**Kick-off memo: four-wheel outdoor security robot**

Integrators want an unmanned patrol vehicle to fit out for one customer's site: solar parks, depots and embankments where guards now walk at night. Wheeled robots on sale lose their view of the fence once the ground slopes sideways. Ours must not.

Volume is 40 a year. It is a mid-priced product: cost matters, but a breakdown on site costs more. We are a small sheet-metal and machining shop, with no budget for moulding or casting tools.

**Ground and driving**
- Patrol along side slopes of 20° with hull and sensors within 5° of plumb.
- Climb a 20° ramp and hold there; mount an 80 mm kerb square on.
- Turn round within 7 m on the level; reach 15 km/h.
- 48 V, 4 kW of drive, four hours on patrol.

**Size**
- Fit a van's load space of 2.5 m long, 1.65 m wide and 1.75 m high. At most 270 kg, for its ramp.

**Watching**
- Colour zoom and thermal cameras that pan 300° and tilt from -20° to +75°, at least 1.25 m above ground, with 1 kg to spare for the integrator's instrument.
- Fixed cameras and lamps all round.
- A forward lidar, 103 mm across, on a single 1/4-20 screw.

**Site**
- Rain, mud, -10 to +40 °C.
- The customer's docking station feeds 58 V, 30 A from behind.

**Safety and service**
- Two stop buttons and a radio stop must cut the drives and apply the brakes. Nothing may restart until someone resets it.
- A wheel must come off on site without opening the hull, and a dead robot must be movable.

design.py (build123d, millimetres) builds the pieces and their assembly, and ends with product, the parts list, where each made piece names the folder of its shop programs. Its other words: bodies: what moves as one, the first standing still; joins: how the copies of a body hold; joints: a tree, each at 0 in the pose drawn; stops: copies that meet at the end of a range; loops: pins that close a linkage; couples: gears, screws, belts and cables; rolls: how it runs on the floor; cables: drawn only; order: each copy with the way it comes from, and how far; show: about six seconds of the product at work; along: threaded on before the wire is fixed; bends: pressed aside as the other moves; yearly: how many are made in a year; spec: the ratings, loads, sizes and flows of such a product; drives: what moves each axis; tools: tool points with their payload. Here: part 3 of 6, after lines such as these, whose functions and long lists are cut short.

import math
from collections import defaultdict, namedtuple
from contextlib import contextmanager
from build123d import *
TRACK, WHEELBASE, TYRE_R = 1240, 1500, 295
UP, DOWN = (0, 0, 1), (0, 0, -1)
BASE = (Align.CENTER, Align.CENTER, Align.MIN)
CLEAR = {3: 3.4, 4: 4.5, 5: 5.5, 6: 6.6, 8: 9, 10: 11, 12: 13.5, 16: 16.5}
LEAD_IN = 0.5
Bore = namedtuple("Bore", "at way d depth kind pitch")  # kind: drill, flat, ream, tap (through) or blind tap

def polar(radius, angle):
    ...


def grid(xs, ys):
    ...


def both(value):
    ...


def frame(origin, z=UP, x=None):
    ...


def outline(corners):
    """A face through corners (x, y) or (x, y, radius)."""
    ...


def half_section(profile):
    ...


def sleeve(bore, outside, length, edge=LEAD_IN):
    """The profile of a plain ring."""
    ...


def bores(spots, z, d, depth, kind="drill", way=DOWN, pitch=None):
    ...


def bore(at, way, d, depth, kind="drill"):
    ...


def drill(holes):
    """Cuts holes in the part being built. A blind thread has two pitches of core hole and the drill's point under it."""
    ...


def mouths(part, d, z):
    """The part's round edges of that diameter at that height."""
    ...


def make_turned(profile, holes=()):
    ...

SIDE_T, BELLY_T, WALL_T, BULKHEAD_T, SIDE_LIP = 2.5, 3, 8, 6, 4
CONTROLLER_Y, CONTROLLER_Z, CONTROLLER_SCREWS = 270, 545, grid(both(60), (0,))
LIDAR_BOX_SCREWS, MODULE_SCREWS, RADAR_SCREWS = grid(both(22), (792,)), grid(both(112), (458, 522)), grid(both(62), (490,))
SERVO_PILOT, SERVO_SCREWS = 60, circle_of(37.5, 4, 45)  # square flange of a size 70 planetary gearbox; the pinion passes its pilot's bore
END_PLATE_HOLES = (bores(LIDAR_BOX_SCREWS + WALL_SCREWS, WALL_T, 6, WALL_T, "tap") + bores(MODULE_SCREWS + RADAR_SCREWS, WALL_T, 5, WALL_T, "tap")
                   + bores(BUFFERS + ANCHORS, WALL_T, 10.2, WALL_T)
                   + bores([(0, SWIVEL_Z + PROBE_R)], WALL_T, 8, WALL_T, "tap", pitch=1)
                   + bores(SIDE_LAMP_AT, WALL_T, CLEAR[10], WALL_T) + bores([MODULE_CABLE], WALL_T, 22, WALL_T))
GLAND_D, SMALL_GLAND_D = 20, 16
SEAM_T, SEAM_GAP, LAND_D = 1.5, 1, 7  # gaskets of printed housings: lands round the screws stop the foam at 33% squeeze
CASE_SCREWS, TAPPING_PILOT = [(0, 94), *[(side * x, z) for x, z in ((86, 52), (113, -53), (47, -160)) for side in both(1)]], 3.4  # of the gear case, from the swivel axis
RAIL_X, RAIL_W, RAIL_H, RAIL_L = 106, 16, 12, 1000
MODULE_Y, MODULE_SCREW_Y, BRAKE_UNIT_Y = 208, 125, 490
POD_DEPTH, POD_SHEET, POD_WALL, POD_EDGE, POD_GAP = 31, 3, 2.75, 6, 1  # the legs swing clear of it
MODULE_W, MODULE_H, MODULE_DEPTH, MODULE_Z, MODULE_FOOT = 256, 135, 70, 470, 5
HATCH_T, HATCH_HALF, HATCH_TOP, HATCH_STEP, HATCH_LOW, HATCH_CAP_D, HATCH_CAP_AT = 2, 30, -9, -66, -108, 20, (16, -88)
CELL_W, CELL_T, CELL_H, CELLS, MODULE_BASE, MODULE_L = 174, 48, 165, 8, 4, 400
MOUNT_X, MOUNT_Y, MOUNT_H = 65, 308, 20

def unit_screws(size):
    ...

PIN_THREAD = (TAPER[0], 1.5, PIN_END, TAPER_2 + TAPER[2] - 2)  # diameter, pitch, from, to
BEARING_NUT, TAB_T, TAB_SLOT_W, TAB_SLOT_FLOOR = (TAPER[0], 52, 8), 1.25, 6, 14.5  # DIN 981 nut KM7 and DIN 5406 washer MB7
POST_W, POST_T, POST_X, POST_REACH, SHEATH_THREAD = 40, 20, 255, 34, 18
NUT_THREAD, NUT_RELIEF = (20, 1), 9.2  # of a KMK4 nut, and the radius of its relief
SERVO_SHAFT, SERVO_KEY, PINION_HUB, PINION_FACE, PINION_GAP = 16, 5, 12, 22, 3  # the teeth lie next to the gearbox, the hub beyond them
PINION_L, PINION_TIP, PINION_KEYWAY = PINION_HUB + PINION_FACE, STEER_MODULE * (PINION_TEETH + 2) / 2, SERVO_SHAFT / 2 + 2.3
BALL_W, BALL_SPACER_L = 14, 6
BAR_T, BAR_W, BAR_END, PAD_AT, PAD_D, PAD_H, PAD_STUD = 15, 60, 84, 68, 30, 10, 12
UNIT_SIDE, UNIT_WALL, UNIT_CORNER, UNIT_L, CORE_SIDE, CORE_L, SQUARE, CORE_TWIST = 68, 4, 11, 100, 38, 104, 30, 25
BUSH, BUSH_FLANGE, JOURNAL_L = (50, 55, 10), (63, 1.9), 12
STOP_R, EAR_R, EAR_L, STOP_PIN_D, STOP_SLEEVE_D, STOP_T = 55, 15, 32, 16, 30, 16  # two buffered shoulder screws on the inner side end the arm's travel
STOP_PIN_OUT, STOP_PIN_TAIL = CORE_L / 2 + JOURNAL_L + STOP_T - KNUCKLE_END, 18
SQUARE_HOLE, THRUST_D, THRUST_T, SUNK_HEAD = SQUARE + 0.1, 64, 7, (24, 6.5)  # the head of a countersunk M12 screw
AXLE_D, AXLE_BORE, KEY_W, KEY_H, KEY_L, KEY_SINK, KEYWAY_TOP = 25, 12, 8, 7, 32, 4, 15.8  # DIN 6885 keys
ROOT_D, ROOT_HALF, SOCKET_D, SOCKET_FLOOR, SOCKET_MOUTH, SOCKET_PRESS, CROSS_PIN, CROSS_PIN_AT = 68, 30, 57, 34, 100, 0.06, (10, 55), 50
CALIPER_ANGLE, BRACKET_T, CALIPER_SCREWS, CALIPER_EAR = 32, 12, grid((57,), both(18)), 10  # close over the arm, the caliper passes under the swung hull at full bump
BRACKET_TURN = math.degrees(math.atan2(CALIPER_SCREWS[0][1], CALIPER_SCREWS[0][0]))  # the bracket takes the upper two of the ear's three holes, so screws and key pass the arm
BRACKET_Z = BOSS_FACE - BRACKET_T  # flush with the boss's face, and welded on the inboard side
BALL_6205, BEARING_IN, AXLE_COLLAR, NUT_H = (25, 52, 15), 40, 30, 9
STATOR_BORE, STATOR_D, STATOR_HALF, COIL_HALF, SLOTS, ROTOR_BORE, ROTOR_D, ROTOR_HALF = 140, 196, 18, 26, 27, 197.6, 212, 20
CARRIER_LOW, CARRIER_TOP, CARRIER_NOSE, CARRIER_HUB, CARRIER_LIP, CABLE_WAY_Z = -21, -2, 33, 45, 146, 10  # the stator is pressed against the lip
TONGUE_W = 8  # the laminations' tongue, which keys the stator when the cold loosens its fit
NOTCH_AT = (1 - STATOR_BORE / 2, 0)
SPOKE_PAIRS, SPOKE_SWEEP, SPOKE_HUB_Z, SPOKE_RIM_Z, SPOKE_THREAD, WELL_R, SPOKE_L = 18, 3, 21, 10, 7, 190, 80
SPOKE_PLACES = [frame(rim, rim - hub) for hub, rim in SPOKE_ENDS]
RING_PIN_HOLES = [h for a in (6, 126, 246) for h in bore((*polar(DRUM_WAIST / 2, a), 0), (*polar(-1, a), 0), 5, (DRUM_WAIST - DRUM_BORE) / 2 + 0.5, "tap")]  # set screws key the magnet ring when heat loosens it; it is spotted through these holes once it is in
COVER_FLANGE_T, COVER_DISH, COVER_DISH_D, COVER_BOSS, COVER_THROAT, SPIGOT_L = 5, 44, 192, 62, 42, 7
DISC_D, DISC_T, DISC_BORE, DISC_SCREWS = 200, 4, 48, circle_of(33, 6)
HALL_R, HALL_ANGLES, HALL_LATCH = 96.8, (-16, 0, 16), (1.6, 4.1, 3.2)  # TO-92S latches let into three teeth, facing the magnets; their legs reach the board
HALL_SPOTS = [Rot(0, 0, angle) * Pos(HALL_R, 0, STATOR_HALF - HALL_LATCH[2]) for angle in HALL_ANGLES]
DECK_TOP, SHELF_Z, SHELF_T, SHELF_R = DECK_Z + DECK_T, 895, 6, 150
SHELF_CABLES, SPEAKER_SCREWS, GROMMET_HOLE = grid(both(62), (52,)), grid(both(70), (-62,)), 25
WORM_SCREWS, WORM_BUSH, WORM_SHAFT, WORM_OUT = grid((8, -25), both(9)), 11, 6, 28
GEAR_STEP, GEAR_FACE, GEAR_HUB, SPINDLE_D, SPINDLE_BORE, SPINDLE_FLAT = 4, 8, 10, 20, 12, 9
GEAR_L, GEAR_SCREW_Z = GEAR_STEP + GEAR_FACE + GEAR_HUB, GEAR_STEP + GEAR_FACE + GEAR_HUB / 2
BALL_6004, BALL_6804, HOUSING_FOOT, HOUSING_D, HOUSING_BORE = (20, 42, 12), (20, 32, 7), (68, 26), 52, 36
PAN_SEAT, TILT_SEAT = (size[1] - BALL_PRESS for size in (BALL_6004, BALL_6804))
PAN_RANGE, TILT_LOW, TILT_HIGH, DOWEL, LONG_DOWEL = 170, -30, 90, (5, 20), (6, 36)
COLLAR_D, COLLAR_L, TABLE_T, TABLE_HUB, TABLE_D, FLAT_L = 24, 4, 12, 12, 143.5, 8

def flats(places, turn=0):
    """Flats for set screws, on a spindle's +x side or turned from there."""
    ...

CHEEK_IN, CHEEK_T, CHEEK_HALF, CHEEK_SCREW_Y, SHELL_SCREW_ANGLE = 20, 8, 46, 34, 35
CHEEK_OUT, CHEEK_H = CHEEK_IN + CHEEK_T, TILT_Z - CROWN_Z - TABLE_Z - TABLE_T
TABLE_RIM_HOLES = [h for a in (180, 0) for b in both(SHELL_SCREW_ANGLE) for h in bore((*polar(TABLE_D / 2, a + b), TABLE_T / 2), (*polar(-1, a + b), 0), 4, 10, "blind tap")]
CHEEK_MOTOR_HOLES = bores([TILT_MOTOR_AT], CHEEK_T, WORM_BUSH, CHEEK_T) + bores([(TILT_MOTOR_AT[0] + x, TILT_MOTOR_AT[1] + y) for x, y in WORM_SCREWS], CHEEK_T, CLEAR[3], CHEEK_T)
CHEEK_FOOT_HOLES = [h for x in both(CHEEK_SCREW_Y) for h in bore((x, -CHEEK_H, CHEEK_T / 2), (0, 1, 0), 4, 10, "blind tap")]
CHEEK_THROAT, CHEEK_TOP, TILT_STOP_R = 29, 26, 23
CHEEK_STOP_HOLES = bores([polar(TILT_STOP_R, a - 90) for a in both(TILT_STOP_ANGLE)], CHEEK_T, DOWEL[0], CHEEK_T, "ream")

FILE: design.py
def make_cheek():
    """One of the two plates that carry the tilt shaft, which passes through its origin."""
    with BuildPart() as cheek:
        extrude(outline([(-CHEEK_HALF, -CHEEK_H), (CHEEK_HALF, -CHEEK_H), (CHEEK_HALF, CHEEK_TOP, 30), (-CHEEK_HALF, CHEEK_TOP, 30)]), amount=CHEEK_T)
        drill(bores([(0, 0)], CHEEK_T, TILT_SEAT, BALL_6804[2]) + bores([(0, 0)], CHEEK_T, CHEEK_THROAT, CHEEK_T) + CHEEK_MOTOR_HOLES + CHEEK_FOOT_HOLES + CHEEK_STOP_HOLES)
        chamfer([e for e in cheek.faces().sort_by(Axis.Z)[-1].edges().filter_by(GeomType.CIRCLE) if abs(e.radius - TILT_SEAT / 2) < 0.01], 0.3)
    return cheek.part


SHELL_R, SHELL_SIDE, SHELL_WALL, SHELL_TOP, SHELL_SHOULDER, SHELL_SKIRT = 75, 55, 3, 100, 26, 8  # the skirt hangs over the neck
TILT_SEAL, SEAL_BOSS = (SPINDLE_D, 30, 5), (51, 58)  # a lip seal in each shell, and its boss from x to x
BOSS_START, BOSS_L, PLATE_T, POD_BOSS_D = SEAL_BOSS[1] + 1, 10, 6, 40
POD_IN = BOSS_START + BOSS_L
TILT_END, TILT_COLLAR = POD_IN + PLATE_T, 12
TILT_TIP = [(SPINDLE_D / 2, TILT_END - 2), (SPINDLE_D / 2 - 0.7, TILT_END), (SPINDLE_BORE / 2, TILT_END, LEAD_IN)]  # its 20 degree lead-in enters the pod's O-ring
TILT_SHAFT = [*[(r, -z, *rest) for r, z, *rest in reversed(TILT_TIP)], (SPINDLE_D / 2, -CHEEK_OUT - TILT_COLLAR), (COLLAR_D / 2, -CHEEK_OUT - TILT_COLLAR), (COLLAR_D / 2, -CHEEK_OUT), (SPINDLE_D / 2, -CHEEK_OUT), *TILT_TIP]
TILT_FLATS, FLAT_TURN, TILT_WINDOW = (*both(BOSS_START + BOSS_L / 2), CHEEK_OUT + GEAR_SCREW_Z), -90, (36, 11)  # the flats look to the rear
TILT_STOP_HOLE = [h for a in [180 + (TILT_HIGH + TILT_LOW) / 2] for h in bore((*polar(COLLAR_D / 2, a), -CHEEK_OUT - TILT_COLLAR / 2), (*polar(-1, a), 0), DOWEL[0], (COLLAR_D - SPINDLE_BORE) / 2 + 0.7, "ream")]


def make_tilt_shaft():
    with BuildPart() as shaft:
        revolve(half_section(TILT_SHAFT), axis=Axis.Z)
        flats(TILT_FLATS, FLAT_TURN)
        with BuildSketch(Plane.YZ):  # the cameras' cables come in here
            SlotOverall(*TILT_WINDOW, rotation=90)
        extrude(amount=-SPINDLE_D, mode=Mode.SUBTRACT)
        drill(TILT_STOP_HOLE)
    return shaft.part


SHELL_AXIS, SHELL_RIM, SHELL_SEAT = TABLE_T + CHEEK_H, 9, 6
SHELL_SCREWS = [(65, 50), (65, SHELL_AXIS + 25), (25, SHELL_AXIS + 84)]  # y and z; each shell takes the points at +y and the heads at -y
SEAM_HOLES = [(side * y, z) for y, z in SHELL_SCREWS for side in both(1)]


def shell_outline(inset, low=-SHELL_SKIRT):
    """Half of the head's section, in radius and height."""
    r, top = SHELL_R - inset, SHELL_AXIS + SHELL_TOP - inset
    return outline([(0, low), (r, low), (r, top, r - 16), (0, top)])


def shell_body(inset):
    with BuildPart() as body:
        revolve(Plane.XZ * shell_outline(inset), axis=Axis.Z)
        right = [(SHELL_R + 1, -SHELL_SKIRT), (SHELL_R + 1, SHELL_SHOULDER - 8 - inset), (SHELL_SIDE - inset, SHELL_SHOULDER - inset), (SHELL_SIDE - inset, SHELL_AXIS + SHELL_TOP + 1)]
        extrude(Plane.XZ * outline(right + [(-x, z) for x, z in reversed(right)]), amount=SHELL_R + 1, both=True, mode=Mode.INTERSECT)
    return body.part


def seam_face():
    """The band where the two shells meet, in y and z; it widens above the turntable and round each screw."""
    with BuildSketch() as seam:
        add(shell_outline(0))
        add(shell_outline(SHELL_WALL), mode=Mode.SUBTRACT)
        add(shell_outline(1, TABLE_T + 1) - shell_outline(SHELL_RIM))
        with Locations(*SHELL_SCREWS):
            Circle(8)
        mirror(about=Plane.YZ)
    return seam.sketch


def make_head_shell():
    """The left or right half of the head's housing; its origin is on the turntable's underside."""
    outer, inner, seam = shell_body(0), shell_body(SHELL_WALL), Plane.YZ * seam_face()
    with BuildPart() as shell:
        add(outer)
        add(inner, mode=Mode.SUBTRACT)
        extrude(seam, amount=SHELL_SEAT, dir=(1, 0, 0))
        with BuildPart():
            for y, z in SEAM_HOLES:
                with Locations(frame((0, y, z), (1, 0, 0))):
                    Cylinder(7.5, 16 if y > 0 else SHELL_SIDE, align=BASE)
            add(outer, mode=Mode.INTERSECT)
        add(outer, mode=Mode.INTERSECT)
        split(bisect_by=Plane.YZ.offset(SEAM_GAP / 2), keep=Keep.TOP)
        with Locations(*[frame((0, y, z), (1, 0, 0)) for y, z in SEAM_HOLES]):
            Cylinder(LAND_D / 2, SEAM_GAP, align=BASE)
        with Locations(frame((SEAL_BOSS[0], 0, SHELL_AXIS), (1, 0, 0))):
            Cylinder(POD_BOSS_D / 2, SEAL_BOSS[1] - SEAL_BOSS[0], align=BASE)
        mouth = SEAL_BOSS[1], 0, SHELL_AXIS
        drill(bore(mouth, (-1, 0, 0), SPINDLE_D + 2, 10) + bore(mouth, (-1, 0, 0), TILT_SEAL[1] - 0.2, TILT_SEAL[2]))
        for y, z in SHELL_SCREWS:
            drill(bore((0, y, z), (1, 0, 0), TAPPING_PILOT, 13) + bore((0, -y, z), (1, 0, 0), CLEAR[4], SHELL_SEAT) + bore((SHELL_R, -y, z), (-1, 0, 0), 9, SHELL_R - SHELL_SEAT))
        drill([Bore(h.at - h.way * 4, h.way, CLEAR[4], 5, "drill", None) for h in TABLE_RIM_HOLES[2:]])
    return shell.part


def make_shell_gasket():
    seam = seam_face()
    with BuildPart() as gasket:
        extrude(seam, amount=SEAM_T, dir=UP)
        drill(bores(SEAM_HOLES, SEAM_T, LAND_D + 0.4, SEAM_T))
    return gasket.part


# Camera pods: drawn about the tilt axis, x outward, the lens toward -y.
PLATE_SIZE, POD_OPENING, HOOD_SCREWS, CAMERA_SCREWS = (152, 84), (138, 60), grid(both(58), both(36)), grid((-50, -30), (0,))
ENCODER, ENCODER_X = (16, 42, 42), 58  # behind the camera
ENCODER_SCREWS = grid((ENCODER_X,), both(14))
INSTRUMENT_SCREWS = grid(both(20), both(22))  # threads for the integrator's bracket, which rises between pod and head; screws close them until then
POD_PLATE_HOLES = bores(HOOD_SCREWS, BOSS_L, CLEAR[4], PLATE_T, way=UP) + bores(CAMERA_SCREWS + ENCODER_SCREWS, BOSS_L, CLEAR[3], PLATE_T, way=UP) + bores(INSTRUMENT_SCREWS, BOSS_L, 5, PLATE_T, "tap", UP)
POD_BORE, POD_LEAD = SPINDLE_D + 0.03, 0.8
POD_RING_Z, POD_GROOVE_D, POD_GROOVE_W = 12.5, 22.3, 2  # a 20 x 1.5 O-ring lies in the bore beyond the set screw, so it passes no hole and no flat
POD_SET_HOLE = bore((POD_BOSS_D / 2, 0, BOSS_L / 2), (-1, 0, 0), 5, (POD_BOSS_D - SPINDLE_D) / 2 + 0.5, "tap")


def make_pod_plate():
    """The pod's inner wall, with the boss that grips the tilt shaft; z is outward."""
    with BuildPart() as plate:
        Cylinder(POD_BOSS_D / 2, BOSS_L, align=BASE)
        with BuildSketch(Plane.XY.offset(BOSS_L)):
            RectangleRounded(*PLATE_SIZE, 8)
        extrude(amount=PLATE_T)
        drill(bores([(0, 0)], 0, POD_BORE, BOSS_L + PLATE_T, way=UP) + POD_PLATE_HOLES + POD_SET_HOLE)
        chamfer(mouths(plate, POD_BORE, 0), POD_LEAD)
        with Locations((0, 0, POD_RING_Z)):
            Cylinder(POD_GROOVE_D / 2, POD_GROOVE_W, mode=Mode.SUBTRACT)
    return plate.part


def make_pod_gasket():
    with BuildPart() as gasket:
        with BuildSketch():
            RectangleRounded(*PLATE_SIZE, 8)
            RectangleRounded(*POD_OPENING, 3, mode=Mode.SUBTRACT)
        extrude(amount=SEAM_T)
        drill(bores(HOOD_SCREWS, SEAM_T, LAND_D + 0.4, SEAM_T))
    return gasket.part


HOOD_WALL, HOOD_FRONT, WINDOW_D, WINDOW_T, LENS_X = 2.5, -88, 66, 3, 112
HOOD_ROWS = [(HOOD_FRONT, 158, -55, 52, 34), (-20, 162, -58, 54, 36), (50, 160, -54, 53, 36), (80, 154, -48, 50, 34), (100, 138, -36, 42, 26)]  # y, outer x, bottom, top, corner
SHADE_LOW, SHADE_T, SHADE_NOSE, SHADE_TAIL = 14, 4, 22, 76


def hood_body(rows, grown):
    sections = []
    for y, outer, low, high, corner in rows:
        inner = POD_IN - min(grown, 0)
        shape = [(inner, low - grown, 6), (outer + grown, low - grown, corner + grown), (outer + grown, high + grown, corner + grown), (inner, high + grown, 6)]
        sections.append((Plane.XZ.offset(-y) * outline(shape)).outer_wire())
    return Solid.make_loft(sections, ruled=True)


def make_hood_left():
    """A camera pod with its sunshade; it slides on over the camera from outside."""
    first, last = HOOD_ROWS[0], HOOD_ROWS[-1]
    with BuildPart() as hood:
        add(hood_body([(HOOD_FRONT - SHADE_NOSE, *first[1:]), *HOOD_ROWS[:-1]], SHADE_T))
        side_view = [(HOOD_FRONT - SHADE_NOSE, 70), (HOOD_FRONT - SHADE_NOSE, 44), (HOOD_FRONT + 4, SHADE_LOW), (SHADE_TAIL, SHADE_LOW), (SHADE_TAIL, 70)]
        extrude(Plane.YZ * outline(side_view), amount=2 * LENS_X, mode=Mode.INTERSECT)
        extrude(Plane.XZ.offset(-HOOD_FRONT) * outline([(POD_IN - 1, first[2]), (first[1], first[2]), (first[1], first[3], first[4]), (POD_IN - 1, first[3])]), amount=SHADE_NOSE, mode=Mode.SUBTRACT)
        add(hood_body(HOOD_ROWS, 0))
        add(hood_body([(HOOD_FRONT + 2 * WINDOW_T, *first[1:]), *HOOD_ROWS[1:-1], (last[0] - HOOD_WALL, *last[1:])], -HOOD_WALL), mode=Mode.SUBTRACT)
        with Locations(*[(POD_IN + 1, y, math.copysign(40, z)) for y, z in HOOD_SCREWS]):
            Box(PLATE_T + 14, 12, 20, align=(Align.MIN, Align.CENTER, Align.CENTER))
        for size, corner, depth, mode in (([side + 6 for side in PLATE_SIZE], 11, PLATE_T + SEAM_GAP + 3, Mode.ADD),  # a flange for the gasket, behind the plate's pocket
                                          ([side + 0.5 for side in PLATE_SIZE], 8, PLATE_T + SEAM_GAP, Mode.SUBTRACT), (POD_OPENING, 3, PLATE_T + SEAM_GAP + 3, Mode.SUBTRACT)):
            with BuildSketch(Plane.YZ.offset(POD_IN)):
                RectangleRounded(*size, corner)
            extrude(amount=depth, mode=mode)
        with Locations(*[frame((POD_IN + PLATE_T, y, z), (1, 0, 0)) for y, z in HOOD_SCREWS]):
            Cylinder(LAND_D / 2, SEAM_GAP, align=BASE)
        drill([h for y, z in HOOD_SCREWS for h in bore((POD_IN + PLATE_T, y, z), (1, 0, 0), TAPPING_PILOT, 12)]
              + bore((LENS_X, HOOD_FRONT, 0), (0, 1, 0), WINDOW_D + 0.4, WINDOW_T) + bore((LENS_X, HOOD_FRONT, 0), (0, 1, 0), WINDOW_D - 8, 3 * WINDOW_T))
    return hood.part


def make_hood_right():
    other = make_hood_left()
    with BuildPart() as hood:
        add(other)
        mirror(about=Plane.YZ, mode=Mode.REPLACE)
    return hood.part

# ------------------------------------------------------------------ bought parts, modelled simply to their sizes
HEADS = {"ISO4762": {4: (7, 4), 5: (8.5, 5), 6: (10, 6), 8: (13, 8), 10: (16, 10)}, "ISO7380": {3: (5.7, 1.65), 4: (7.6, 2.2), 5: (9.5, 2.75), 6: (10.5, 3.3), 10: (17.5, 5.5)},
         "ISO4017": {12: (18, 7.5), 16: (24, 10)}, "TAPPING": {2.9: (5.6, 2.4), 4.2: (8, 3.4)}}


def make_screw(standard, d, length):
    tip = 0.8 * d if standard == "TAPPING" else 0.1 * d
    shank = [(0, -length), (0.4 if standard == "TAPPING" else d / 2 - tip, -length), (d / 2, tip - length), (d / 2, 0)]
    width, height = HEADS[standard][d] if standard in HEADS else (d, 0)
    with BuildPart() as screw:
        if standard in ("ISO7380", "TAPPING"):
            revolve(half_section(shank + [(width / 2, 0), (width / 2, 0.3 * height), (0.4 * width, 0.75 * height), (0.25 * width, height), (0, height)]), axis=Axis.Z)
        elif standard == "ISO4762":
            revolve(half_section(shank + [(width / 2, 0), (width / 2, height, 0.1 * d), (0, height)]), axis=Axis.Z)
        else:
            revolve(half_section(shank + [(0, 0)]), axis=Axis.Z)
        with BuildSketch(Plane.XY.offset(height)):
            RegularPolygon(width / 2 if standard == "ISO4017" else (0.4 if standard == "ISO4762" else 0.26) * d, 6, major_radius=False)
        if standard == "ISO4017":
            extrude(amount=-height)
        else:
            extrude(amount=-0.55 * (height or d), mode=Mode.SUBTRACT)
    return screw.part


def make_sunk_screw(d, length):
    width, height = SUNK_HEAD
    with BuildPart() as screw:
        revolve(half_section([(0, -length), (d / 2, -length, 0.1 * d), (d / 2, -height), (width / 2, (width - d) / 2 - height), (width / 2, 0), (0, 0)]), axis=Axis.Z)
        with BuildSketch():
            RegularPolygon(d / 3, 6, major_radius=False)
        extrude(amount=-0.7 * height, mode=Mode.SUBTRACT)
    return screw.part


def make_nut(d, flats, height, collar=0):
    with BuildPart() as nut:
        with BuildSketch():
            RegularPolygon(flats / 2, 6, major_radius=False)
        extrude(amount=height)
        if collar:
            Cylinder(0.46 * flats, height + collar, align=BASE)
        Cylinder(d / 2, height + collar, align=BASE, mode=Mode.SUBTRACT)
    return nut.part


def make_lock_nut(d, outside, height):
    with BuildPart() as nut:
        revolve(half_section([(d / 2, 0), (outside / 2, 0, 1.5), (outside / 2, height, 0.5), (d / 2, height)]), axis=Axis.Z)
        with PolarLocations(outside / 2, 4):
            Box(4, 5, height, align=BASE, mode=Mode.SUBTRACT)
    return nut.part


def make_tab_washer():
    """Its tongue lies in the pin's slot, and the tab on +x is bent up into the nut's."""
    d, outside, _ = BEARING_NUT
    with BuildPart() as washer:
        with BuildSketch():
            Circle(22)
            with PolarLocations(24.5, 12, 360 / 13, 360 * 12 / 13):
                Rectangle(8, 4.6)
            with Locations((23.25, 0)):
                Rectangle(4.5, 4.6)
            Circle(d / 2 + 0.05, mode=Mode.SUBTRACT)
            with Locations((TAB_SLOT_FLOOR + 0.5, 0)):
                Rectangle(4, TAB_SLOT_W - 0.2, align=(Align.MIN, Align.CENTER))
        extrude(amount=TAB_T)
        with Locations((outside / 2 - 0.5, 0)):
            Box(TAB_T, 4.6, 5, align=(Align.MAX, Align.CENTER, Align.MIN))
    return washer.part


WASHERS = {"bonded seal M3": (3.6, 7.5, 1), "bonded seal M4": (4.5, 7, 1), "bonded seal M5": (5.7, 9, 1), "bonded seal M6": (6.7, 10, 1), "bonded seal M12": (12.7, 18, 1.5),
           "ISO7089 M5": (5.3, 10, 1), "ISO7089 M6": (6.4, 12, 1.6), "large washer ISO7093 M6": (6.4, 18, 1.6)}


def make_ring(inside, outside, length, edge=LEAD_IN):
    return make_turned(sleeve(inside, outside, length, min(edge, length / 5)))


def make_ball_ring(size, inner, edge=LEAD_IN):
    small, large, width = size
    split_d = small + 0.32 * (large - small)
    return make_ring(small, split_d, width, edge) if inner else make_ring(split_d + 0.2, large, width)


def make_taper_ring(size, cup, inner):
    """The cup of a taper roller bearing, that wide, or its cone with the rollers."""
    r, rim, width = size[0] / 2, size[1] / 2, size[2]
    low, high = r + 0.57 * (rim - r), rim - 1.7
    if not inner:
        return make_turned([(low, 0), (rim, 0, 1), (rim, cup), (high, cup)])
    rollers = [(low + (high - low) * z / cup - 0.05, z) for z in (1.5, cup + 1)]
    toe, heel = (r + share * (rim - r) for share in (0.32, 0.48))
    return make_turned([(r, 0), (toe, 0), (toe, 1.5), *rollers, (heel, cup + 1), (heel, width), (r, width, 1)])


def make_flanged_bush():
    """Its flange stands on z = 0."""
    (inside, outside, length), (flange, thickness) = BUSH, BUSH_FLANGE
    return make_turned([(inside / 2, thickness - length), (outside / 2, thickness - length, LEAD_IN), (outside / 2, 0), (flange / 2, 0), (flange / 2, thickness), (inside / 2, thickness, LEAD_IN)])


def make_grommet():
    inside, neck, rim, lip = 10, GROMMET_HOLE / 2, 15.5, 2
    return make_turned([(inside, -lip, 1), (rim, -lip, 1), (rim, 0), (neck, 0), (neck, SHELF_T), (rim, SHELF_T), (rim, SHELF_T + lip, 1), (inside, SHELF_T + lip, 1)])


def make_blind_grommet():
    neck, rim, wall = HATCH_CAP_D / 2, HATCH_CAP_D / 2 + 2, HATCH_T + 3
    return make_turned([(0, 2), (rim, 2, 1), (rim, 0), (neck, 0), (neck, -wall), (rim - 1, -wall), (neck - 1, -wall - 2), (neck - 2, -wall - 2), (neck - 2, 0), (0, 0)])


def make_grease_nipple():
    """DIN 71412 A, M6."""
    with BuildPart() as nipple:
        add(make_stud_part(7, 3, 6, 5.5, corners=6))
        revolve(half_section([(0, 3), (2.4, 3), (2.4, 6), (3.25, 7.5), (2, 10.5), (0, 10.5)]), axis=Axis.Z)
    return nipple.part


def make_lip_seal(shaft, outside, width=7):
    r, rim = shaft / 2, outside / 2
    return make_turned([(r + 1, 0), (rim, 0, 0.5), (rim, width, 0.5), (rim - 1.5, width), (rim - 1.5, 1.8), (r + 2.5, 1.8), (r + 2.5, width - 1.5), (r, width - 2), (r, width - 3), (r + 1, 1.5)])


def make_o_ring(inside, cord):
    with BuildPart() as ring:
        Torus((inside + cord) / 2, cord / 2)
    return ring.part


def make_pin(d, length):
    return make_turned([(0, 0), (d / 2, 0, LEAD_IN), (d / 2, length, LEAD_IN), (0, length)])


def make_shoulder_screw():
    r, shoulder = STOP_PIN_D / 2 - 0.02, STOP_PIN_OUT + EAR_L
    with BuildPart() as screw:
        revolve(half_section([(0, -shoulder - STOP_PIN_TAIL), (6, -shoulder - STOP_PIN_TAIL, 1), (6, -shoulder), (r, -shoulder, LEAD_IN), (r, 0), (12, 0), (12, 11, 1), (0, 11)]), axis=Axis.Z)
        with BuildSketch(Plane.XY.offset(11)):
            RegularPolygon(4, 6, major_radius=False)
        extrude(amount=-6, mode=Mode.SUBTRACT)
    return screw.part


def make_towing_eye():
    """DIN 580, M10."""
    with BuildPart() as eye:
        revolve(half_section([(0, -17), (5, -17, 0.9), (5, 0), (12.5, 0), (12.5, 3.6), (2.8, 8), (0, 8)]), axis=Axis.Z)
        with Locations(Location((0, 0, 22.5), (90, 0, 0))):
            Torus(17.5, 5)
    return eye.part


def make_key():
    with BuildPart() as key:
        with BuildSketch():
            SlotOverall(KEY_L, KEY_W)
        extrude(amount=KEY_H)
    return key.part


ROD_END_L, ROD_BALL = 48, 19.05


def make_rod_end():
    with BuildPart() as body:
        Cylinder(14, 10.5, rotation=(90, 0, 0))
        revolve(half_section([(0, -11), (5.2, -11), (5, -19), (5, -ROD_END_L, 1), (0, -ROD_END_L)]), axis=Axis.Z)
        Sphere(ROD_BALL / 2 + 0.03, mode=Mode.SUBTRACT)
    return body.part


def make_rod_ball():
    with BuildPart() as ball:
        Sphere(ROD_BALL / 2)
        Box(ROD_BALL, BALL_W, ROD_BALL, mode=Mode.INTERSECT)
        Cylinder(5, BALL_W, rotation=(90, 0, 0), mode=Mode.SUBTRACT)
    return ball.part


def make_torsion_housing():
    with BuildPart() as tube:
        with BuildSketch():
            RectangleRounded(UNIT_SIDE, UNIT_SIDE, UNIT_CORNER)
            RectangleRounded(UNIT_SIDE - 2 * UNIT_WALL, UNIT_SIDE - 2 * UNIT_WALL, UNIT_CORNER - UNIT_WALL, mode=Mode.SUBTRACT)
        extrude(amount=UNIT_L / 2, both=True)
    return tube.part


def make_torsion_core():
    with BuildPart() as core:
        with BuildSketch():
            RectangleRounded(CORE_SIDE, CORE_SIDE, 3)
            Rectangle(SQUARE_HOLE, SQUARE_HOLE, mode=Mode.SUBTRACT)
        extrude(amount=CORE_L / 2, both=True)
    return core.part


def make_torsion_cord():
    """One of the four rubber cords, as the robot's weight squeezes it."""
    with BuildPart() as cord:
        with BuildSketch():
            with Locations((20.5, 20.5)):
                Circle(11.5)
            RectangleRounded(UNIT_SIDE - 2 * UNIT_WALL, UNIT_SIDE - 2 * UNIT_WALL, UNIT_CORNER - UNIT_WALL, mode=Mode.INTERSECT)
            Rectangle(CORE_SIDE, 2 * UNIT_SIDE, rotation=CORE_TWIST, mode=Mode.SUBTRACT)
        extrude(amount=UNIT_L / 2 - 1, both=True)
    return cord.part


def make_stator():
    with BuildPart() as stack:
        with BuildSketch():
            Circle(STATOR_D / 2)
            Circle(STATOR_BORE / 2, mode=Mode.SUBTRACT)
            with Locations(NOTCH_AT):
                Circle(TONGUE_W / 2 - 0.05)
            with PolarLocations(STATOR_D / 2, SLOTS, 180 / SLOTS):
                Rectangle(6, 3, mode=Mode.SUBTRACT)
        extrude(amount=STATOR_HALF, both=True)
        with Locations(*[spot * Pos(HALL_LATCH[0] / 2, 0) for spot in HALL_SPOTS]):
            Box(2 * HALL_LATCH[0], HALL_LATCH[1] + 0.2, HALL_LATCH[2], align=BASE, mode=Mode.SUBTRACT)
    return stack.part


def make_hall_latch():
    with BuildPart() as latch:
        Box(*HALL_LATCH, align=BASE)
        with GridLocations(0, 1.27, 1, 3):
            Box(0.4, 0.4, HALL_LATCH[2] + COIL_HALF - STATOR_HALF, align=BASE)
    return latch.part


TIE_AT, TIE_TOP, TIE_HALF = 39, 30, 5.3  # round a web of the carrier and the motor's cable


def make_cable_tie():
    with BuildPart() as tie:
        with BuildSketch(Plane.YZ.offset(TIE_AT)):
            for band, mode in ((1.2, Mode.ADD), (0, Mode.SUBTRACT)):
                half, low, top = TIE_HALF + band, CARRIER_LOW - band, TIE_TOP + band
                add(outline([(-half, low, 0.2 + band), (half, low, 0.2 + band), (half, top, 5 + band), (-half, top, 5 + band)]), mode=mode)
        extrude(amount=2.4, both=True)
    return tie.part


def make_winding():
    """The coil ends on one side of the stator."""
    with BuildPart() as coils:
        revolve(half_section(sleeve(STATOR_BORE + 8, STATOR_BORE + 16, 3, 0.5)), axis=Axis.Z)
        with BuildSketch():
            with PolarLocations(85, SLOTS):
                Rectangle(18, 15)
        extrude(amount=COIL_HALF - STATOR_HALF)
    return coils.part


def make_magnet_ring():
    with BuildPart() as ring:
        with BuildSketch():
            Circle(ROTOR_D / 2)
            Circle(ROTOR_BORE / 2, mode=Mode.SUBTRACT)
            with PolarLocations(ROTOR_BORE / 2, 30):
                Rectangle(6, 1.5, mode=Mode.SUBTRACT)
        extrude(amount=ROTOR_HALF, both=True)
        drill([h for pin in RING_PIN_HOLES for h in bore(pin.at, pin.way, 5.2, 10)])
    return ring.part


BEAD_R, RIM_EDGE, RIM_HALF, RIM_WALL, TYRE_HALF, TREAD_BLOCKS = 202.8, 216, 27.5, 3.5, 45, 40  # a 16 x 2.15 rim
VALVE_AT = Rot(0, 0, 180 / SPOKE_PAIRS) * frame((WELL_R - RIM_WALL, 0, 0), (-1, 0, 0), UP)


def make_rim():
    side = [(WELL_R, 16), (BEAD_R, 20), (BEAD_R, RIM_HALF), (RIM_EDGE, RIM_HALF), (RIM_EDGE, RIM_HALF + RIM_WALL, 1), (BEAD_R - RIM_WALL, RIM_HALF + RIM_WALL, 2), (BEAD_R - RIM_WALL, 23), (WELL_R - RIM_WALL, 18.5)]
    with BuildPart() as rim:
        revolve(half_section(side + [(r, -z, *rest) for r, z, *rest in reversed(side)]), axis=Axis.Z)
        with Locations(*SPOKE_PLACES):
            Cylinder(3.1, 14, mode=Mode.SUBTRACT)
            Cylinder(4.4, 3, align=BASE, mode=Mode.SUBTRACT)
        with Locations(VALVE_AT):
            Cylinder(4, 10, mode=Mode.SUBTRACT)
    return rim.part


def make_spoke():
    return make_turned([(0, -SPOKE_L), (2, -SPOKE_L), (2, -17), (3, -15), (3, 0), (4.2, 0), (4.2, 2.5), (0, 2.5)])


def make_tyre():
    with BuildPart() as tyre:
        with BuildSketch(Plane.XZ):
            for wall, seat, mode in ((0, BEAD_R, Mode.ADD), (7, BEAD_R - 1, Mode.SUBTRACT)):
                bead, wide, crown = RIM_HALF - wall, TYRE_HALF - wall, TYRE_R - 2 * wall
                with BuildLine():
                    for side in both(1):
                        Line((seat, side * bead), (RIM_EDGE + 0.5, side * bead))
                        ThreePointArc((RIM_EDGE + 0.5, side * bead), (250, side * wide), (crown - 14, side * (wide - 9)))
                    ThreePointArc((crown - 14, wide - 9), (crown, 0), (crown - 14, 9 - wide))
                    Line((seat, bead), (seat, -bead))
                make_face(mode=mode)
            with Locations(*grid((TYRE_R - 1,), both(14))):
                Rectangle(12, 5, mode=Mode.SUBTRACT)
        revolve(axis=Axis.Z)
        for side in both(1):  # the shoulder blocks
            with Locations(*[Rot(0, 0, 360 * (k + side / 4) / TREAD_BLOCKS) * Pos(TYRE_R - 8, 0, side * 33) * Rot(0, -side * 32, 0) for k in range(TREAD_BLOCKS)]):
                Box(14, 10, 38, mode=Mode.SUBTRACT)
    return tyre.part


def make_valve():
    return make_turned([(0, -RIM_WALL - 0.2), (4, -RIM_WALL - 0.2), (4, 18), (4.8, 18), (4.8, 30, 1), (0, 30)])


def make_caliper():
    disc = -COVER_BOSS - DISC_T / 2
    with BuildPart() as caliper:
        with BuildSketch(Plane.XY.offset(disc + 15)):
            with Locations((97, 0)):
                RectangleRounded(44, 66, 12)
        extrude(amount=-50)
        with Locations((95, 0, disc - 45)):
            Cylinder(21, 30)
        with BuildSketch(Plane.XY.offset(disc - 60)):  # the release screw, which draws the spring back by hand
            with Locations((95, 0)):
                RegularPolygon(6.5, 6, major_radius=False)
        extrude(amount=-8)
        with Locations(*[Rot(0, 0, turn) * Pos(62, 0, BRACKET_Z - CALIPER_EAR / 2) for turn in both(BRACKET_TURN)]):
            Box(30, 54, CALIPER_EAR)
        with Locations((0, 0, disc)):
            Cylinder(DISC_D / 2 + 2, DISC_T + 0.6, mode=Mode.SUBTRACT)
        drill(bores([polar(math.hypot(*CALIPER_SCREWS[0]), turn) for turn in (0, *both(2 * BRACKET_TURN))], BRACKET_Z, CLEAR[8], CALIPER_EAR))
    return caliper.part


SERVO_W, SERVO_L, SERVO_FLANGE, SERVO_FLANGE_T, SERVO_GASKET = 60, 190, 70, 8, 0.5


def servo_flange(amount):
    with BuildSketch() as flange:
        RectangleRounded(SERVO_FLANGE, SERVO_FLANGE, 6)
        with Locations(*SERVO_SCREWS):
            Circle(CLEAR[5] / 2, mode=Mode.SUBTRACT)
    extrude(flange.sketch, amount=amount)


def make_servo():
    """It is screwed to the bulkhead from inside the hull, and comes out with its pinion on."""
    with BuildPart() as servo:
        servo_flange(-SERVO_FLANGE_T)
        Cylinder(SERVO_PILOT / 2, 5, align=BASE)
        Cylinder(SERVO_W / 2 + 1, 62, align=(Align.CENTER, Align.CENTER, Align.MAX))
        with BuildSketch(Plane.XY.offset(-62)):
            RegularPolygon(SERVO_W / 2, 8, major_radius=False, rotation=22.5)
        extrude(amount=62 - SERVO_L)
        with Locations((0, -SERVO_W / 2 - 9, 35 - SERVO_L)):  # its drive
            Box(36, 22, 70)
        drill(bores([(0, 0)], 5, SERVO_SHAFT + 0.1, 25))
    return servo.part


def make_servo_gasket():
    with BuildPart() as gasket:
        servo_flange(SERVO_GASKET)
        drill(bores([(0, 0)], SERVO_GASKET, SERVO_PILOT + 0.2, SERVO_GASKET))
    return gasket.part


def make_servo_shaft():
    start = SERVO_GASKET + BULKHEAD_T + PINION_GAP
    with BuildPart() as shaft:
        revolve(half_section([(0, -20), (SERVO_SHAFT / 2, -20), (SERVO_SHAFT / 2, start + PINION_L - 2, LEAD_IN), (0, start + PINION_L - 2)]), axis=Axis.Z)
        with BuildSketch(Plane.YZ):
            with Locations((0, start + 17)):
                SlotOverall(30, SERVO_KEY - 0.02, rotation=90)
        extrude(amount=SERVO_SHAFT / 2 + 2)
    return shaft.part


WORM_TAPS = bores(WORM_SCREWS, 0, 3, 8, "tap")


def make_worm_motor():
    with BuildPart() as motor:
        with BuildSketch():
            with Locations((-8.5, 0)):
                RectangleRounded(46, 32, 3)
        extrude(amount=-25)
        with Locations((-50, 0, -12.5)):
            Cylinder(12.2, 38, rotation=(0, 90, 0))
        Cylinder(5, 0.8, align=BASE)
        drill(WORM_TAPS + bores([(0, 0)], 0.8, WORM_SHAFT + 0.1, 20.8))
    return motor.part


def make_worm_shaft():
    with BuildPart() as shaft:
        revolve(half_section([(0, -20), (WORM_SHAFT / 2, -20), (WORM_SHAFT / 2, WORM_OUT, 0.4), (0, WORM_OUT)]), axis=Axis.Z)
        with Locations((WORM_SHAFT - 0.5, 0, WORM_OUT)):
            Box(WORM_SHAFT, WORM_SHAFT, 22, mode=Mode.SUBTRACT)
    return shaft.part


def unit_taps(size):
    return bores(unit_screws(size), 0, 4, 8, "tap", UP)


def unit_sockets(size, rows=2):
    """Row by row, from the front."""
    width, length, _ = size
    across = max(1, width // 24)
    return [(22 * (i - (across - 1) / 2), (length - 20) * (k / (rows - 1) - 0.5)) for k in range(rows) for i in range(across)]


SOCKET_H = 6


def make_unit(size, rows=2):
    """A boxed electronic unit with keyed sockets, and cooling ribs if it is a large one."""
    width, length, height = size
    with BuildPart() as unit:
        with BuildSketch():
            RectangleRounded(width, length, 4)
        extrude(amount=height)
        if length > 100 and rows == 2 and width > 60:
            with Locations((0, 0, height)):
                with GridLocations(10, 0, int(width / 10) - 1, 1):
                    Box(5, length - 56, 10, mode=Mode.SUBTRACT)
        with Locations(*[(x, y, height) for x, y in unit_sockets(size, rows)]):
            Cylinder(7, SOCKET_H, align=BASE)
            Box(3, 17, SOCKET_H, align=BASE)
        drill(unit_taps(size))
    return unit.part


CONTROLLER = (90, 2 * CONTROLLER_SCREWS[0][0] + 20, 40)
CONTROLLER_TAPS = bores(unit_screws(CONTROLLER), 0, 5, 10, "tap", UP)


def make_controller():
    with BuildPart() as unit:
        add(make_unit(CONTROLLER))
        drill(CONTROLLER_TAPS)
    return unit.part


TERMINALS = grid((-60,), both(CELL_T * (CELLS - 1) / 2))


def make_battery_module():
    with BuildPart() as module:
        Box(2 * (RAIL_X + RAIL_W / 2), MODULE_L, MODULE_BASE, align=BASE)
        with Locations((0, 0, MODULE_BASE)):
            with GridLocations(0, CELL_T, 1, CELLS):
                Box(CELL_W, CELL_T - 1.5, CELL_H, align=BASE)
        with BuildSketch(Plane.XY.offset(MODULE_BASE + CELL_H)):  # the cover over its bus bars, open at the two terminals
            Rectangle(CELL_W - 4, CELLS * CELL_T - 6)
            with Locations(*[(x - 10, y + math.copysign(10, y)) for x, y in TERMINALS]):
                Rectangle(50, 50, mode=Mode.SUBTRACT)
        extrude(amount=8)
        with Locations(*[(x, y, MODULE_BASE + CELL_H) for x, y in TERMINALS]):
            Cylinder(7, 5, align=BASE)
        drill(bores(grid(both(RAIL_X), both(MODULE_SCREW_Y)), MODULE_BASE, CLEAR[6], MODULE_BASE))
    return module.part


def make_brake_unit():
    with BuildPart() as unit:
        Box(2 * (RAIL_X + RAIL_W / 2), 90, 4, align=BASE)
        with Locations((0, 0, 4)):
            Box(60, 84, 80, align=BASE)
            with Locations(*[(x, 0, 42) for x in both(58)]):
                Cylinder(36, 60, rotation=(0, 90, 0))
        drill(bores(grid(both(RAIL_X), (0,)), 4, CLEAR[6], 4))
    return unit.part


MOUNT_TAPS = bore((0, 0, MOUNT_H), DOWN, 6, 7, "tap") + bore((0, 0, 0), UP, 6, 7, "tap")
STANDOFF_L = POD_DEPTH - WASHERS["bonded seal M6"][2]
STANDOFF_TAP = bore((0, 0, STANDOFF_L), DOWN, 6, 12, "tap")


def make_stud_part(width, height, stud, length, hollow=0, corners=0, holes=()):
    """A round or hexagonal body on z = 0 with a threaded stud under it."""
    with BuildPart() as part:
        with BuildSketch():
            RegularPolygon(width / 2, corners, major_radius=False) if corners else Circle(width / 2)
        extrude(amount=height)
        Cylinder(stud / 2, length, align=(Align.CENTER, Align.CENTER, Align.MAX))
        if hollow or holes:
            drill(holes or bores([(0, 0)], height, hollow, height + length))
    return part.part


def make_gland(d, lead):
    with BuildPart() as gland:
        add(make_stud_part(d + 5, 5, d, 8, corners=6))
        revolve(half_section([(0, 5), (d / 2 + 2, 5), (d / 2 + 2, 21, 2.5), (0, 21)]), axis=Axis.Z)
        drill(bores([(0, 0)], 21, lead, 29))
    return gland.part


CLIP_OFFSET, CLIP_BORE, CLIP_T, PLUG_D, PLUG_L = 18, 20, 1.2, 17, 70
# Each end of a lean cable: a threaded sheath end in its post, a guide tube that swivels 8 degrees in it, and the end rod, which stays in the guide over its whole stroke
SHEATH_D, CORE_D, SHEATH_NOSE, SHEATH_TAIL, SHEATH_END, SHEATH_NUT = 14, 5.5, -22, 24, 44, (27, 9)  # along the sheath end from the post's middle
GUIDE_AT, GUIDE_BALL, GUIDE_L, ROD_D, ROD_L, ROD_THREAD, EYE_L, EYE_THREAD, ROD_IN = -18, 15, 122, 10, 148, 27, 43, 20, 17


def make_sheath_end():
    r = SHEATH_THREAD / 2
    with BuildPart() as end:
        revolve(half_section([(6.8, SHEATH_NOSE), (r, SHEATH_NOSE, 1), (r, SHEATH_TAIL), (r - 0.5, SHEATH_TAIL), (r - 0.5, SHEATH_END), (3, SHEATH_END), (3, GUIDE_AT), (6.8, GUIDE_AT)]), axis=Axis.Z)
        with Locations((0, 0, GUIDE_AT)):
            Sphere(GUIDE_BALL / 2 + 0.03, mode=Mode.SUBTRACT)
    return end.part


def make_cable_guide():
    """From its ball along z."""
    with BuildPart() as guide:
        Sphere(GUIDE_BALL / 2)
        revolve(half_section([(0, 0), (6, 0), (6, 8), (7, 11), (7, GUIDE_L, 1), (0, GUIDE_L)]), axis=Axis.Z)
        drill(bores([(0, 0)], GUIDE_L, ROD_D + 0.1, GUIDE_L + 2) + bores([(0, 0)], 0, 6, GUIDE_BALL))
    return guide.part


def make_cable_eye():
    """A female rod end; its shank points along -z."""
    with BuildPart() as eye:
        Cylinder(13, 10.5, rotation=(90, 0, 0))
        revolve(half_section([(0, -10), (5.2, -10), (7.5, -18), (7.5, -EYE_L), (0, -EYE_L)]), axis=Axis.Z)
        with BuildSketch(Plane.XY.offset(-EYE_L)):
            RegularPolygon(8.5, 6, major_radius=False)
        extrude(amount=6.5)
        Sphere(ROD_BALL / 2 + 0.03, mode=Mode.SUBTRACT)
        drill(bores([(0, 0)], -EYE_L, ROD_D, EYE_THREAD, "blind tap", UP))
    return eye.part


def make_motor_plug():
    """Both halves, mated, with the locking ring."""
    r, half = PLUG_D / 2, PLUG_L / 2
    return make_turned([(0, -half), (6, -half), (r, 12 - half), (r, 9), (r - 1, 9), (r - 1, 11), (r, 11), (r, half - 12), (6, half), (0, half)])


def make_p_clip(inside):
    """Its cables run along y."""
    with BuildPart() as clip:
        with BuildSketch(Plane.XZ):
            with Locations((CLIP_OFFSET, inside / 2 + CLIP_T)):
                Circle(inside / 2 + CLIP_T)
            with Locations((-6, 0)):
                Rectangle(CLIP_OFFSET + 6, 2 * CLIP_T, align=(Align.MIN, Align.MIN))
            with Locations((CLIP_OFFSET, inside / 2 + CLIP_T)):
                Circle(inside / 2, mode=Mode.SUBTRACT)
        extrude(amount=6, both=True)
        drill(bores([(0, 0)], 2 * CLIP_T, CLEAR[3], 2 * CLIP_T))
    return clip.part


def make_lamp_body(size, stalk=0, stud=12, drop=0):
    """A finned lamp on a hollow M10 stud, which its lead passes through; its middle lies drop under the stud."""
    width, height, depth = size
    with BuildPart() as lamp:
        with BuildSketch(Plane((0, -drop, stalk))):
            RectangleRounded(width, height, 6)
        extrude(amount=depth)
        with Locations((0, -drop, stalk + depth)):
            Box(width - 10, height - 12, 6, mode=Mode.SUBTRACT)
        with Locations(*[(x, -drop, stalk + z) for x in both(width / 2) for z in (8, 14, 20)]):
            Box(6, height, 3, mode=Mode.SUBTRACT)
        if stalk:
            Cylinder(9, stalk, align=BASE)
        Cylinder(5, stud, align=(Align.CENTER, Align.CENTER, Align.MAX))
        drill(bores([(0, 0)], -stud, 5.5, stud + stalk + 10, way=UP))
    return lamp.part


def make_lamp_lens(size, stalk=0, drop=0):
    width, height, depth = size
    with BuildPart() as lens:
        with Locations((0, -drop, stalk + depth - 3)):
            Box(width - 10, height - 12, 3, align=BASE)
        with Locations((0, -drop, stalk + depth)):
            with GridLocations(21, 27, int(width / 25), int(height / 30)):
                Cone(9, 6, 2, align=BASE)
    return lens.part


SIDE_LAMP, SIDE_LAMP_STALK, SIDE_LAMP_DROP = (32, 172, 34), 60, 25  # the cable posts swing behind the lamps


def make_dome_camera():
    with BuildPart() as camera:
        with BuildSketch():
            RectangleRounded(46, 42, 6)
        extrude(amount=34)
        revolve(half_section([(0, 34), (17, 34), (19, 52), (16, 52), (15, 48), (0, 51)]), axis=Axis.Z)
        Cylinder(5, 12, align=(Align.CENTER, Align.CENTER, Align.MAX))
        drill(bores([(0, 0)], -12, 5.5, 22, way=UP))
    return camera.part


LIDAR_R, LIDAR_BASE, LIDAR_H = 51.6, 32, 72
LIDAR_TAP = [Bore(Vector(0, 0, 0), Vector(UP), 6.35, 9, "tap", 1.27)]  # 1/4-20


def make_lidar_screw():
    return make_turned([(0, -13), (3.175, -13, 0.5), (3.175, 0), (5.5, 0), (5.5, 3.4, 1.5), (0, 3.4)])


def make_radar():
    with BuildPart() as radar:
        Box(2 * RADAR_SCREWS[0][0] + 16, 24, 4, align=BASE)
        Box(104, 36, 30, align=BASE)
        drill(bores(grid(both(RADAR_SCREWS[0][0]), (0,)), 4, CLEAR[5], 4))
    return radar.part


def make_charge_block():
    """Contacts for the docking station; drawn like the end plate."""
    with BuildPart() as block:
        with Locations((0, RADAR_SCREWS[0][1] - 8)):
            Box(2 * RADAR_SCREWS[0][0] + 20, 70, MODULE_FOOT, align=BASE)
            Box(104, 70, 34, align=BASE)
            with Locations(*[(x, 0, 34) for x in both(26)]):
                Box(30, 54, 12, mode=Mode.SUBTRACT)
        drill(bores(RADAR_SCREWS, MODULE_FOOT, CLEAR[5], MODULE_FOOT))
    return block.part


def make_block(*size):
    with BuildPart() as block:
        Box(*size, align=BASE)
    return block.part


SPEAKER_DROP, SPEAKER_PLATE = 82, 5


def make_horn():
    """Hangs from the shelf, whose underside is its z = 0."""
    with BuildPart() as horn:
        flare = [(0, -40), (28, -40), (36, 30), (54, 85), (76, 125), (76, 131), (72, 131), (50, 86), (32, 32), (24, 32), (18, 100), (0, 108)]
        add(Pos(0, 0, -SPEAKER_DROP) * Rot(90, 0, 0) * make_turned(flare))
        with Locations((0, SPEAKER_SCREWS[0][1], 0)):
            Box(30, 22, SPEAKER_DROP - 45, align=(Align.CENTER, Align.CENTER, Align.MAX))
            Box(2 * SPEAKER_SCREWS[0][0] + 20, 22, SPEAKER_PLATE, align=(Align.CENTER, Align.CENTER, Align.MAX))
        drill(bores(SPEAKER_SCREWS, 0, CLEAR[6], SPEAKER_PLATE))
    return horn.part


def make_horn_driver():
    return make_turned([(0, 0), (46, 0, 14), (46, 80, 20), (0, 80)])


ANTENNA_L, BEACON_BASE = 455, 98
CAMERA_TAPS = bores(CAMERA_SCREWS, 0, 3, 6, "tap", UP)


def make_pod_camera(height, barrel):
    """A camera block on the pod plate, which is its z = 0; it looks along -x."""
    lens = LENS_X - POD_IN - PLATE_T
    with BuildPart() as camera:
        with Locations((-40, 0, 0)):
            Box(36, 30, lens, align=BASE)
        with Locations((4, 0, lens)):
            Box(88, height, 44)
        with Locations((-53, 0, lens)):
            Cylinder(barrel / 2, 26, rotation=(0, 90, 0))
        drill(CAMERA_TAPS)
    return camera.part


ENCODER_TAPS = bores(ENCODER_SCREWS, 0, 3, 6, "tap", UP)


def make_pod_encoder():
    with BuildPart() as encoder:
        with Locations((ENCODER_X, 0)):
            Box(*ENCODER, align=BASE)
        drill(ENCODER_TAPS)
    return encoder.part


PLUNGER = [(0, 2), (11, 2), (11, 6), (9, 6)]  # captive in the switch's collar


def make_stop_body():
    return make_turned([(0, -47), (10.9, -47), (10.9, -13), (11, -13), (11, 0), (14.7, 0), (14.7, 11, 1), *reversed(PLUNGER + [(9, 11)])])


def make_stop_head():
    return make_turned([*PLUNGER, (9, 20), (20, 20, 2), (20, 39, 7), (0, 39)])


def make_reset_head():
    return make_turned([*PLUNGER, (9, 13, 1), (0, 13)])


def make_isolator():
    with BuildPart() as switch:
        revolve(half_section([(0, -50), (10.9, -50), (10.9, -16), (11, -16), (11, 0), (24, 0), (22, 10), (0, 10)]), axis=Axis.Z)
        with Locations((0, 0, 10)):
            Box(12, 48, 16, align=BASE)
    return switch.part


# ------------------------------------------------------------------ the pieces
NAVY, SLATE, NIGHT, BLACK, GREY = "#28385c paint", "#30353d paint", "#171f26 paint", "#17181b paint", "#5d646c paint"
SHEET, BAR, STRONG, STEEL, STAINLESS = "aluminium 5052-H32", "aluminium 6061-T6", "aluminium 7075-T6", "alloy steel 42CrMo4", "stainless steel 304"
PIECES = {}


def made(material, finish, *names):
    PIECES.update({name: {"folder": name.lower().replace(" ", "_"), "material": material, "finish": finish} for name in names})


def bought(what, finish, grams, *names, material=None, threads=(), **more):
    """One bought unit; grams is a number for each of its names."""
    for k, name in enumerate(names):
        PIECES[name] = {"bought": what, "finish": finish if isinstance(finish, str) else finish[k], **more}
        PIECES[name] |= {"grams": grams[k] if isinstance(grams, tuple) else grams} if grams else {}
        PIECES[name] |= {"material": material} if material else {}
        PIECES[name] |= {"threads": list(threads)} if threads and k == 0 else {}


def thread(male, d, pitch, start, end):
    return [{"male": male, "d": d, "pitch": pitch, "from": [0, 0, start], "to": [0, 0, end]}]


def taps(holes):
    return [{"male": False, "d": h.d, "pitch": h.pitch, "from": list(h.at), "to": list(h.at + h.way * h.depth)} for h in holes]


made(SHEET, SLATE, "Hull side", "Top frame")
made(SHEET, BLACK, "Belly", "End plate", "Bulkhead")
made(BAR, SLATE, "Floor rail")
made("foam", "black rubber", "Deck gasket", "Shell gasket", "Pod gasket", "Case gasket")  # closed-cell EPDM
made(SHEET, NAVY, "Front lid", "Mast deck", "Strut left", "Strut right", "Mast shelf")
made("ASA", "#34466e plastic", "Side pod")
made("PA12", NAVY, "Deck hump")
made("PA12", "#3a4a70 paint", "Dome")
made("PA12", NIGHT, "Front module")
made("PA12", GREY, "Lidar box", "Beacon box")
made("PA12", BLACK, "Neck", "Pinion guard")
made(SHEET, BLACK, "Lamp panel", "Tier ring")
made("PA12", "#262a32 paint", "Head shell", "Hood left", "Hood right")
made(SHEET, "aluminium", "Battery clamp", "Tray", "Crown plate")
made(SHEET, "#cfd1da aluminium", "Leg guard", "Lidar cover")
made("FR4", "green plastic", "Hall board")
made(SHEET, NIGHT, "Beam plate", "Beam top", "Beam bottom")
made(BAR, NIGHT, "Beam hub", "Yoke", "Steering stop", "Knuckle", "Knuckle cover", "Cable post")
made(BAR, NAVY, "Leg tube", "Leg head", "Leg doubler", "Steering lug")
made(BAR, "#b9bcc6 paint", "Leg foot", "Lean stop")
made(BAR, "#85878b paint", "Arm tube", "Arm boss")
made(SHEET, "#85878b paint", "Caliper bracket")
made(BAR, "aluminium", "Pivot cap", "Hub drum", "Hub cap", "Stator carrier", "Mast pillar", "Pan housing", "Turntable", "Cheek", "Arm root")
made(BAR, "#3c3c44 paint", "Outer cover", "Inner cover")
made(BAR, "dark grey aluminium", "Pod plate")
made(STRONG, "dark grey aluminium", "Toothed wheel", "Square shaft", "Head gear", "Stop post", "Stop plate", "Arm journal", "Thrust washer", "Lean lever")
made(STRONG, "aluminium", "Pan shaft", "Tilt shaft", "Tie rod")
made(STEEL, "zinc steel", "Swivel pin", "Lean pin", "Axle", "Steering pinion")
made("stainless steel 303", "stainless steel", "Kingpin sleeve", "Wheel spacer", "Bearing spacer", "Ball spacer", "Head pinion", "Seal ring")
made("stainless steel 420", "#55555a steel", "Brake disc")
PIECES["End plate"]["threads"] = taps(h for h in END_PLATE_HOLES if h.kind == "tap")

bought("taper roller bearing 32007, 35 x 62 x 18", "ground steel", (73, 149), "Taper cup", "Taper cone", material="bearing steel 100Cr6")
bought("taper roller bearing 32005, 25 x 47 x 15", "ground steel", (36, 74), "Kingpin bearing outer", "Kingpin bearing inner", material="bearing steel 100Cr6")
bought("sealed ball bearing 6205-2RS C4, 25 x 52 x 15", "ground steel", (80, 48), "Bearing 6205 outer", "Bearing 6205 inner", material="bearing steel 100Cr6")
bought("sealed ball bearing 6006-2RS, 30 x 55 x 13", "ground steel", (70, 46), "Bearing 6006 outer", "Bearing 6006 inner", material="bearing steel 100Cr6")
for number in (6004, 6804):
    bought(f"BEARING {number}", "ground steel", None, f"Bearing {number} outer", f"Bearing {number} inner")
bought("rotary shaft seal 50 x 62 x 7, type AS, nbr", "black rubber", 16, "Pivot seal", material="rubber NBR")
bought("rotary shaft seal 37 x 47 x 4, type G, nbr", "black rubber", 4, "Kingpin seal", material="rubber NBR")
bought("rotary shaft seal 150 x 170 x 12, type AS, nbr", "black rubber", 105, "Case seal", material="rubber NBR")
bought("flanged plain bush 50 x 55 x 10, flange 63, plastic", "dark grey plastic", 7, "Arm bush", material="PA6-GF30")
bought("rotary shaft seal 30 x 42 x 7, type AS, nbr", "black rubber", 11, "Hub seal", material="rubber NBR")
bought("rotary shaft seal 20 x 30 x 5, type AS, nbr", "black rubber", 4, "Tilt seal", material="rubber NBR")
bought("ORING 208x2", "black rubber", None, "Hub O-ring")
bought("ORING 20x1.5", "black rubber", None, "Pod O-ring")
for name, (d, length) in (("Dowel", DOWEL), ("Long dowel", LONG_DOWEL), ("Cross pin", CROSS_PIN)):
    bought(f"ISO2338 {d}x{length}", "stainless steel", None, name)
bought("shoulder screw ISO7379 16 x 50, M12, class 12.9", "blackened steel", 125, "Stop pin", material="steel", threads=thread(True, 12, 1.75, -STOP_PIN_OUT - EAR_L, -STOP_PIN_OUT - EAR_L - STOP_PIN_TAIL))
bought("hardened dowel pin 16 m6 x 60, steel, ISO 8734", "ground steel", 94, "Lean stop pin", material="bearing steel 100Cr6")
bought("polyurethane bush 16 x 30 x 18, 80 Shore A", "black rubber", 11, "Stop sleeve", material="TPU")
bought("polyurethane buffer 30 x 10, 90 Shore A, stud M8 x 12", "black rubber", 18, "Steering buffer", material="TPU", threads=thread(True, 8, 1.25, 0, -PAD_STUD))
bought("rubber buffer strip 60 x 6, 140 long", "black rubber", 60, "Leg buffer", material="rubber EPDM")
bought("eye bolt DIN580 M10, 230 kg", "zinc steel", 93, "Towing eye", material="steel", threads=thread(True, 10, 1.5, 0, -17))
bought("breather drain M12, IP66, with a slotted thread", "nickel", 15, "Breather", material="brass", threads=thread(True, 12, 1.75, 0, -12))

bought("slotted nut DIN981 KM7, M35 x 1.5", "zinc steel", 58, "Bearing nut", material="steel", threads=thread(False, *PIN_THREAD[:2], 0, BEARING_NUT[2]))
bought("tab washer DIN5406 MB7, 35 x 57 x 1.25", "zinc steel", 10, "Tab washer", material="steel")
bought("self-locking slotted nut KMK4, M20 x 1", "blackened steel", 30, "Shaft nut", material="steel", threads=thread(False, *NUT_THREAD, 0, NUT_H))
bought("parallel key DIN6885 A 8 x 7 x 32, steel C45", "steel", 13, "Key", material="steel C45")
bought("rod end M10, male, right-hand, bore 10, 14 kN", ("zinc steel", "chrome"), (37, 17), "Rod end", "Rod ball", material="steel", threads=thread(True, 10, 1.5, -ROD_END_L, -19))
bought("rubber torsion suspension unit 38 x 100, 170 N m at 20 degrees, 330 N m at 30", ("zinc steel", "zinc steel", "black rubber"), (760, 420, 36), "Torsion housing", "Torsion core", "Torsion cord")
PIECES["Torsion cord"]["material"] = "rubber NR"
bought("wound hub motor stator 196 x 36, 27 slots, 48 V 1 kW, 35 N m, peak 85 N m", ("dark grey steel", "copper"), (3300, 330), "Stator", "Winding")
bought("Hall latch DRV5013AD, TO-92S", "black plastic", 0.1, "Hall latch")
bought("cable tie 4.8 x 200, heat-stabilised", "black plastic", 1, "Cable tie", material="PA6", flexible=True)
bought("hub motor magnet ring 212 x 40, 30 poles", "nickel", 1300, "Magnet ring", material="steel")
bought("aluminium rim 16 x 2.15, 36 holes", "aluminium", 1250, "Rim", material=BAR)
bought("spoke with nipple M4 x 80, stainless", "stainless steel", 9, "Spoke", material=STAINLESS, threads=thread(True, 4, 0.7, -SPOKE_L, 12 - SPOKE_L))
bought("trials tyre 3.50-16 with inner tube, 590 x 90", "#4b463c rubber", 3700, "Tyre", material="rubber NR")
bought("tyre valve TR4 with cap", "brass", 8, "Valve", material="brass")
bought("rubber-covered end cover for a 36 bore, 4 high", "black rubber", 7, "Hub plug", material="rubber NBR")
bought("sealing sleeve for a 10 cable in a 12 bore", "black rubber", 1, "Axle seal", material="rubber NBR")
bought("keyed in-line motor plug and socket, 3 x 50 A, peak 100 A, and 6 signal pins, IP67, 17 x 70", "black plastic", 35, "Motor plug")
bought("floating spring-applied disc brake caliper for either hand, released at 60 bar or by its release screw, 230 N m on a 200 disc", "#5a4f38 paint", 900, "Caliper", material="aluminium")
bought("servo gear motor 48 V 400 W with CAN drive, absolute encoder and a brake that a separate 24 V lead also releases, planetary 40:1 of size 70 with a square through-hole flange and taper roller output bearings for 3 kN, IP65, 47 N m, peak 80", ("black paint", "steel"), (3300, 110),
       "Steering servo", "Servo shaft")
bought("aramid fibre gasket for a size 70 gearbox flange, 0.5 thick", "dark grey plastic", 1, "Servo gasket")
bought("capped panel socket M16 x 1.5 with O-ring, 2 pins, 24 V 2 A, IP67", "black plastic", 12, "Brake socket", threads=thread(True, SMALL_GLAND_D, 1.5, 0, -8))
bought("worm gear motor 24 V 30 rpm, 0.5 N m, 46 x 32, with encoder, shaft 6 x 28", ("zinc alloy", "steel"), (160, 11), "Worm motor", "Worm shaft", threads=taps(WORM_TAPS))
bought("brushless motor controller 48 V, 30 A, peak 75 A, CAN", "black aluminium", 650, "Motor controller", threads=taps(CONTROLLER_TAPS))
bought("LiFePO4 battery module 25.6 V 80 Ah, eight cells on a plastic base with protection, thermistors and a heater mat of 100 W at 58 V, covered bus bars and terminal boots", "#2b62b0 plastic", 18500, "Battery module")
bought("brake release power unit 48 V 120 W, 60 bar, with CAN and a dump valve that opens without power", "dark grey paint", 2600, "Brake unit")
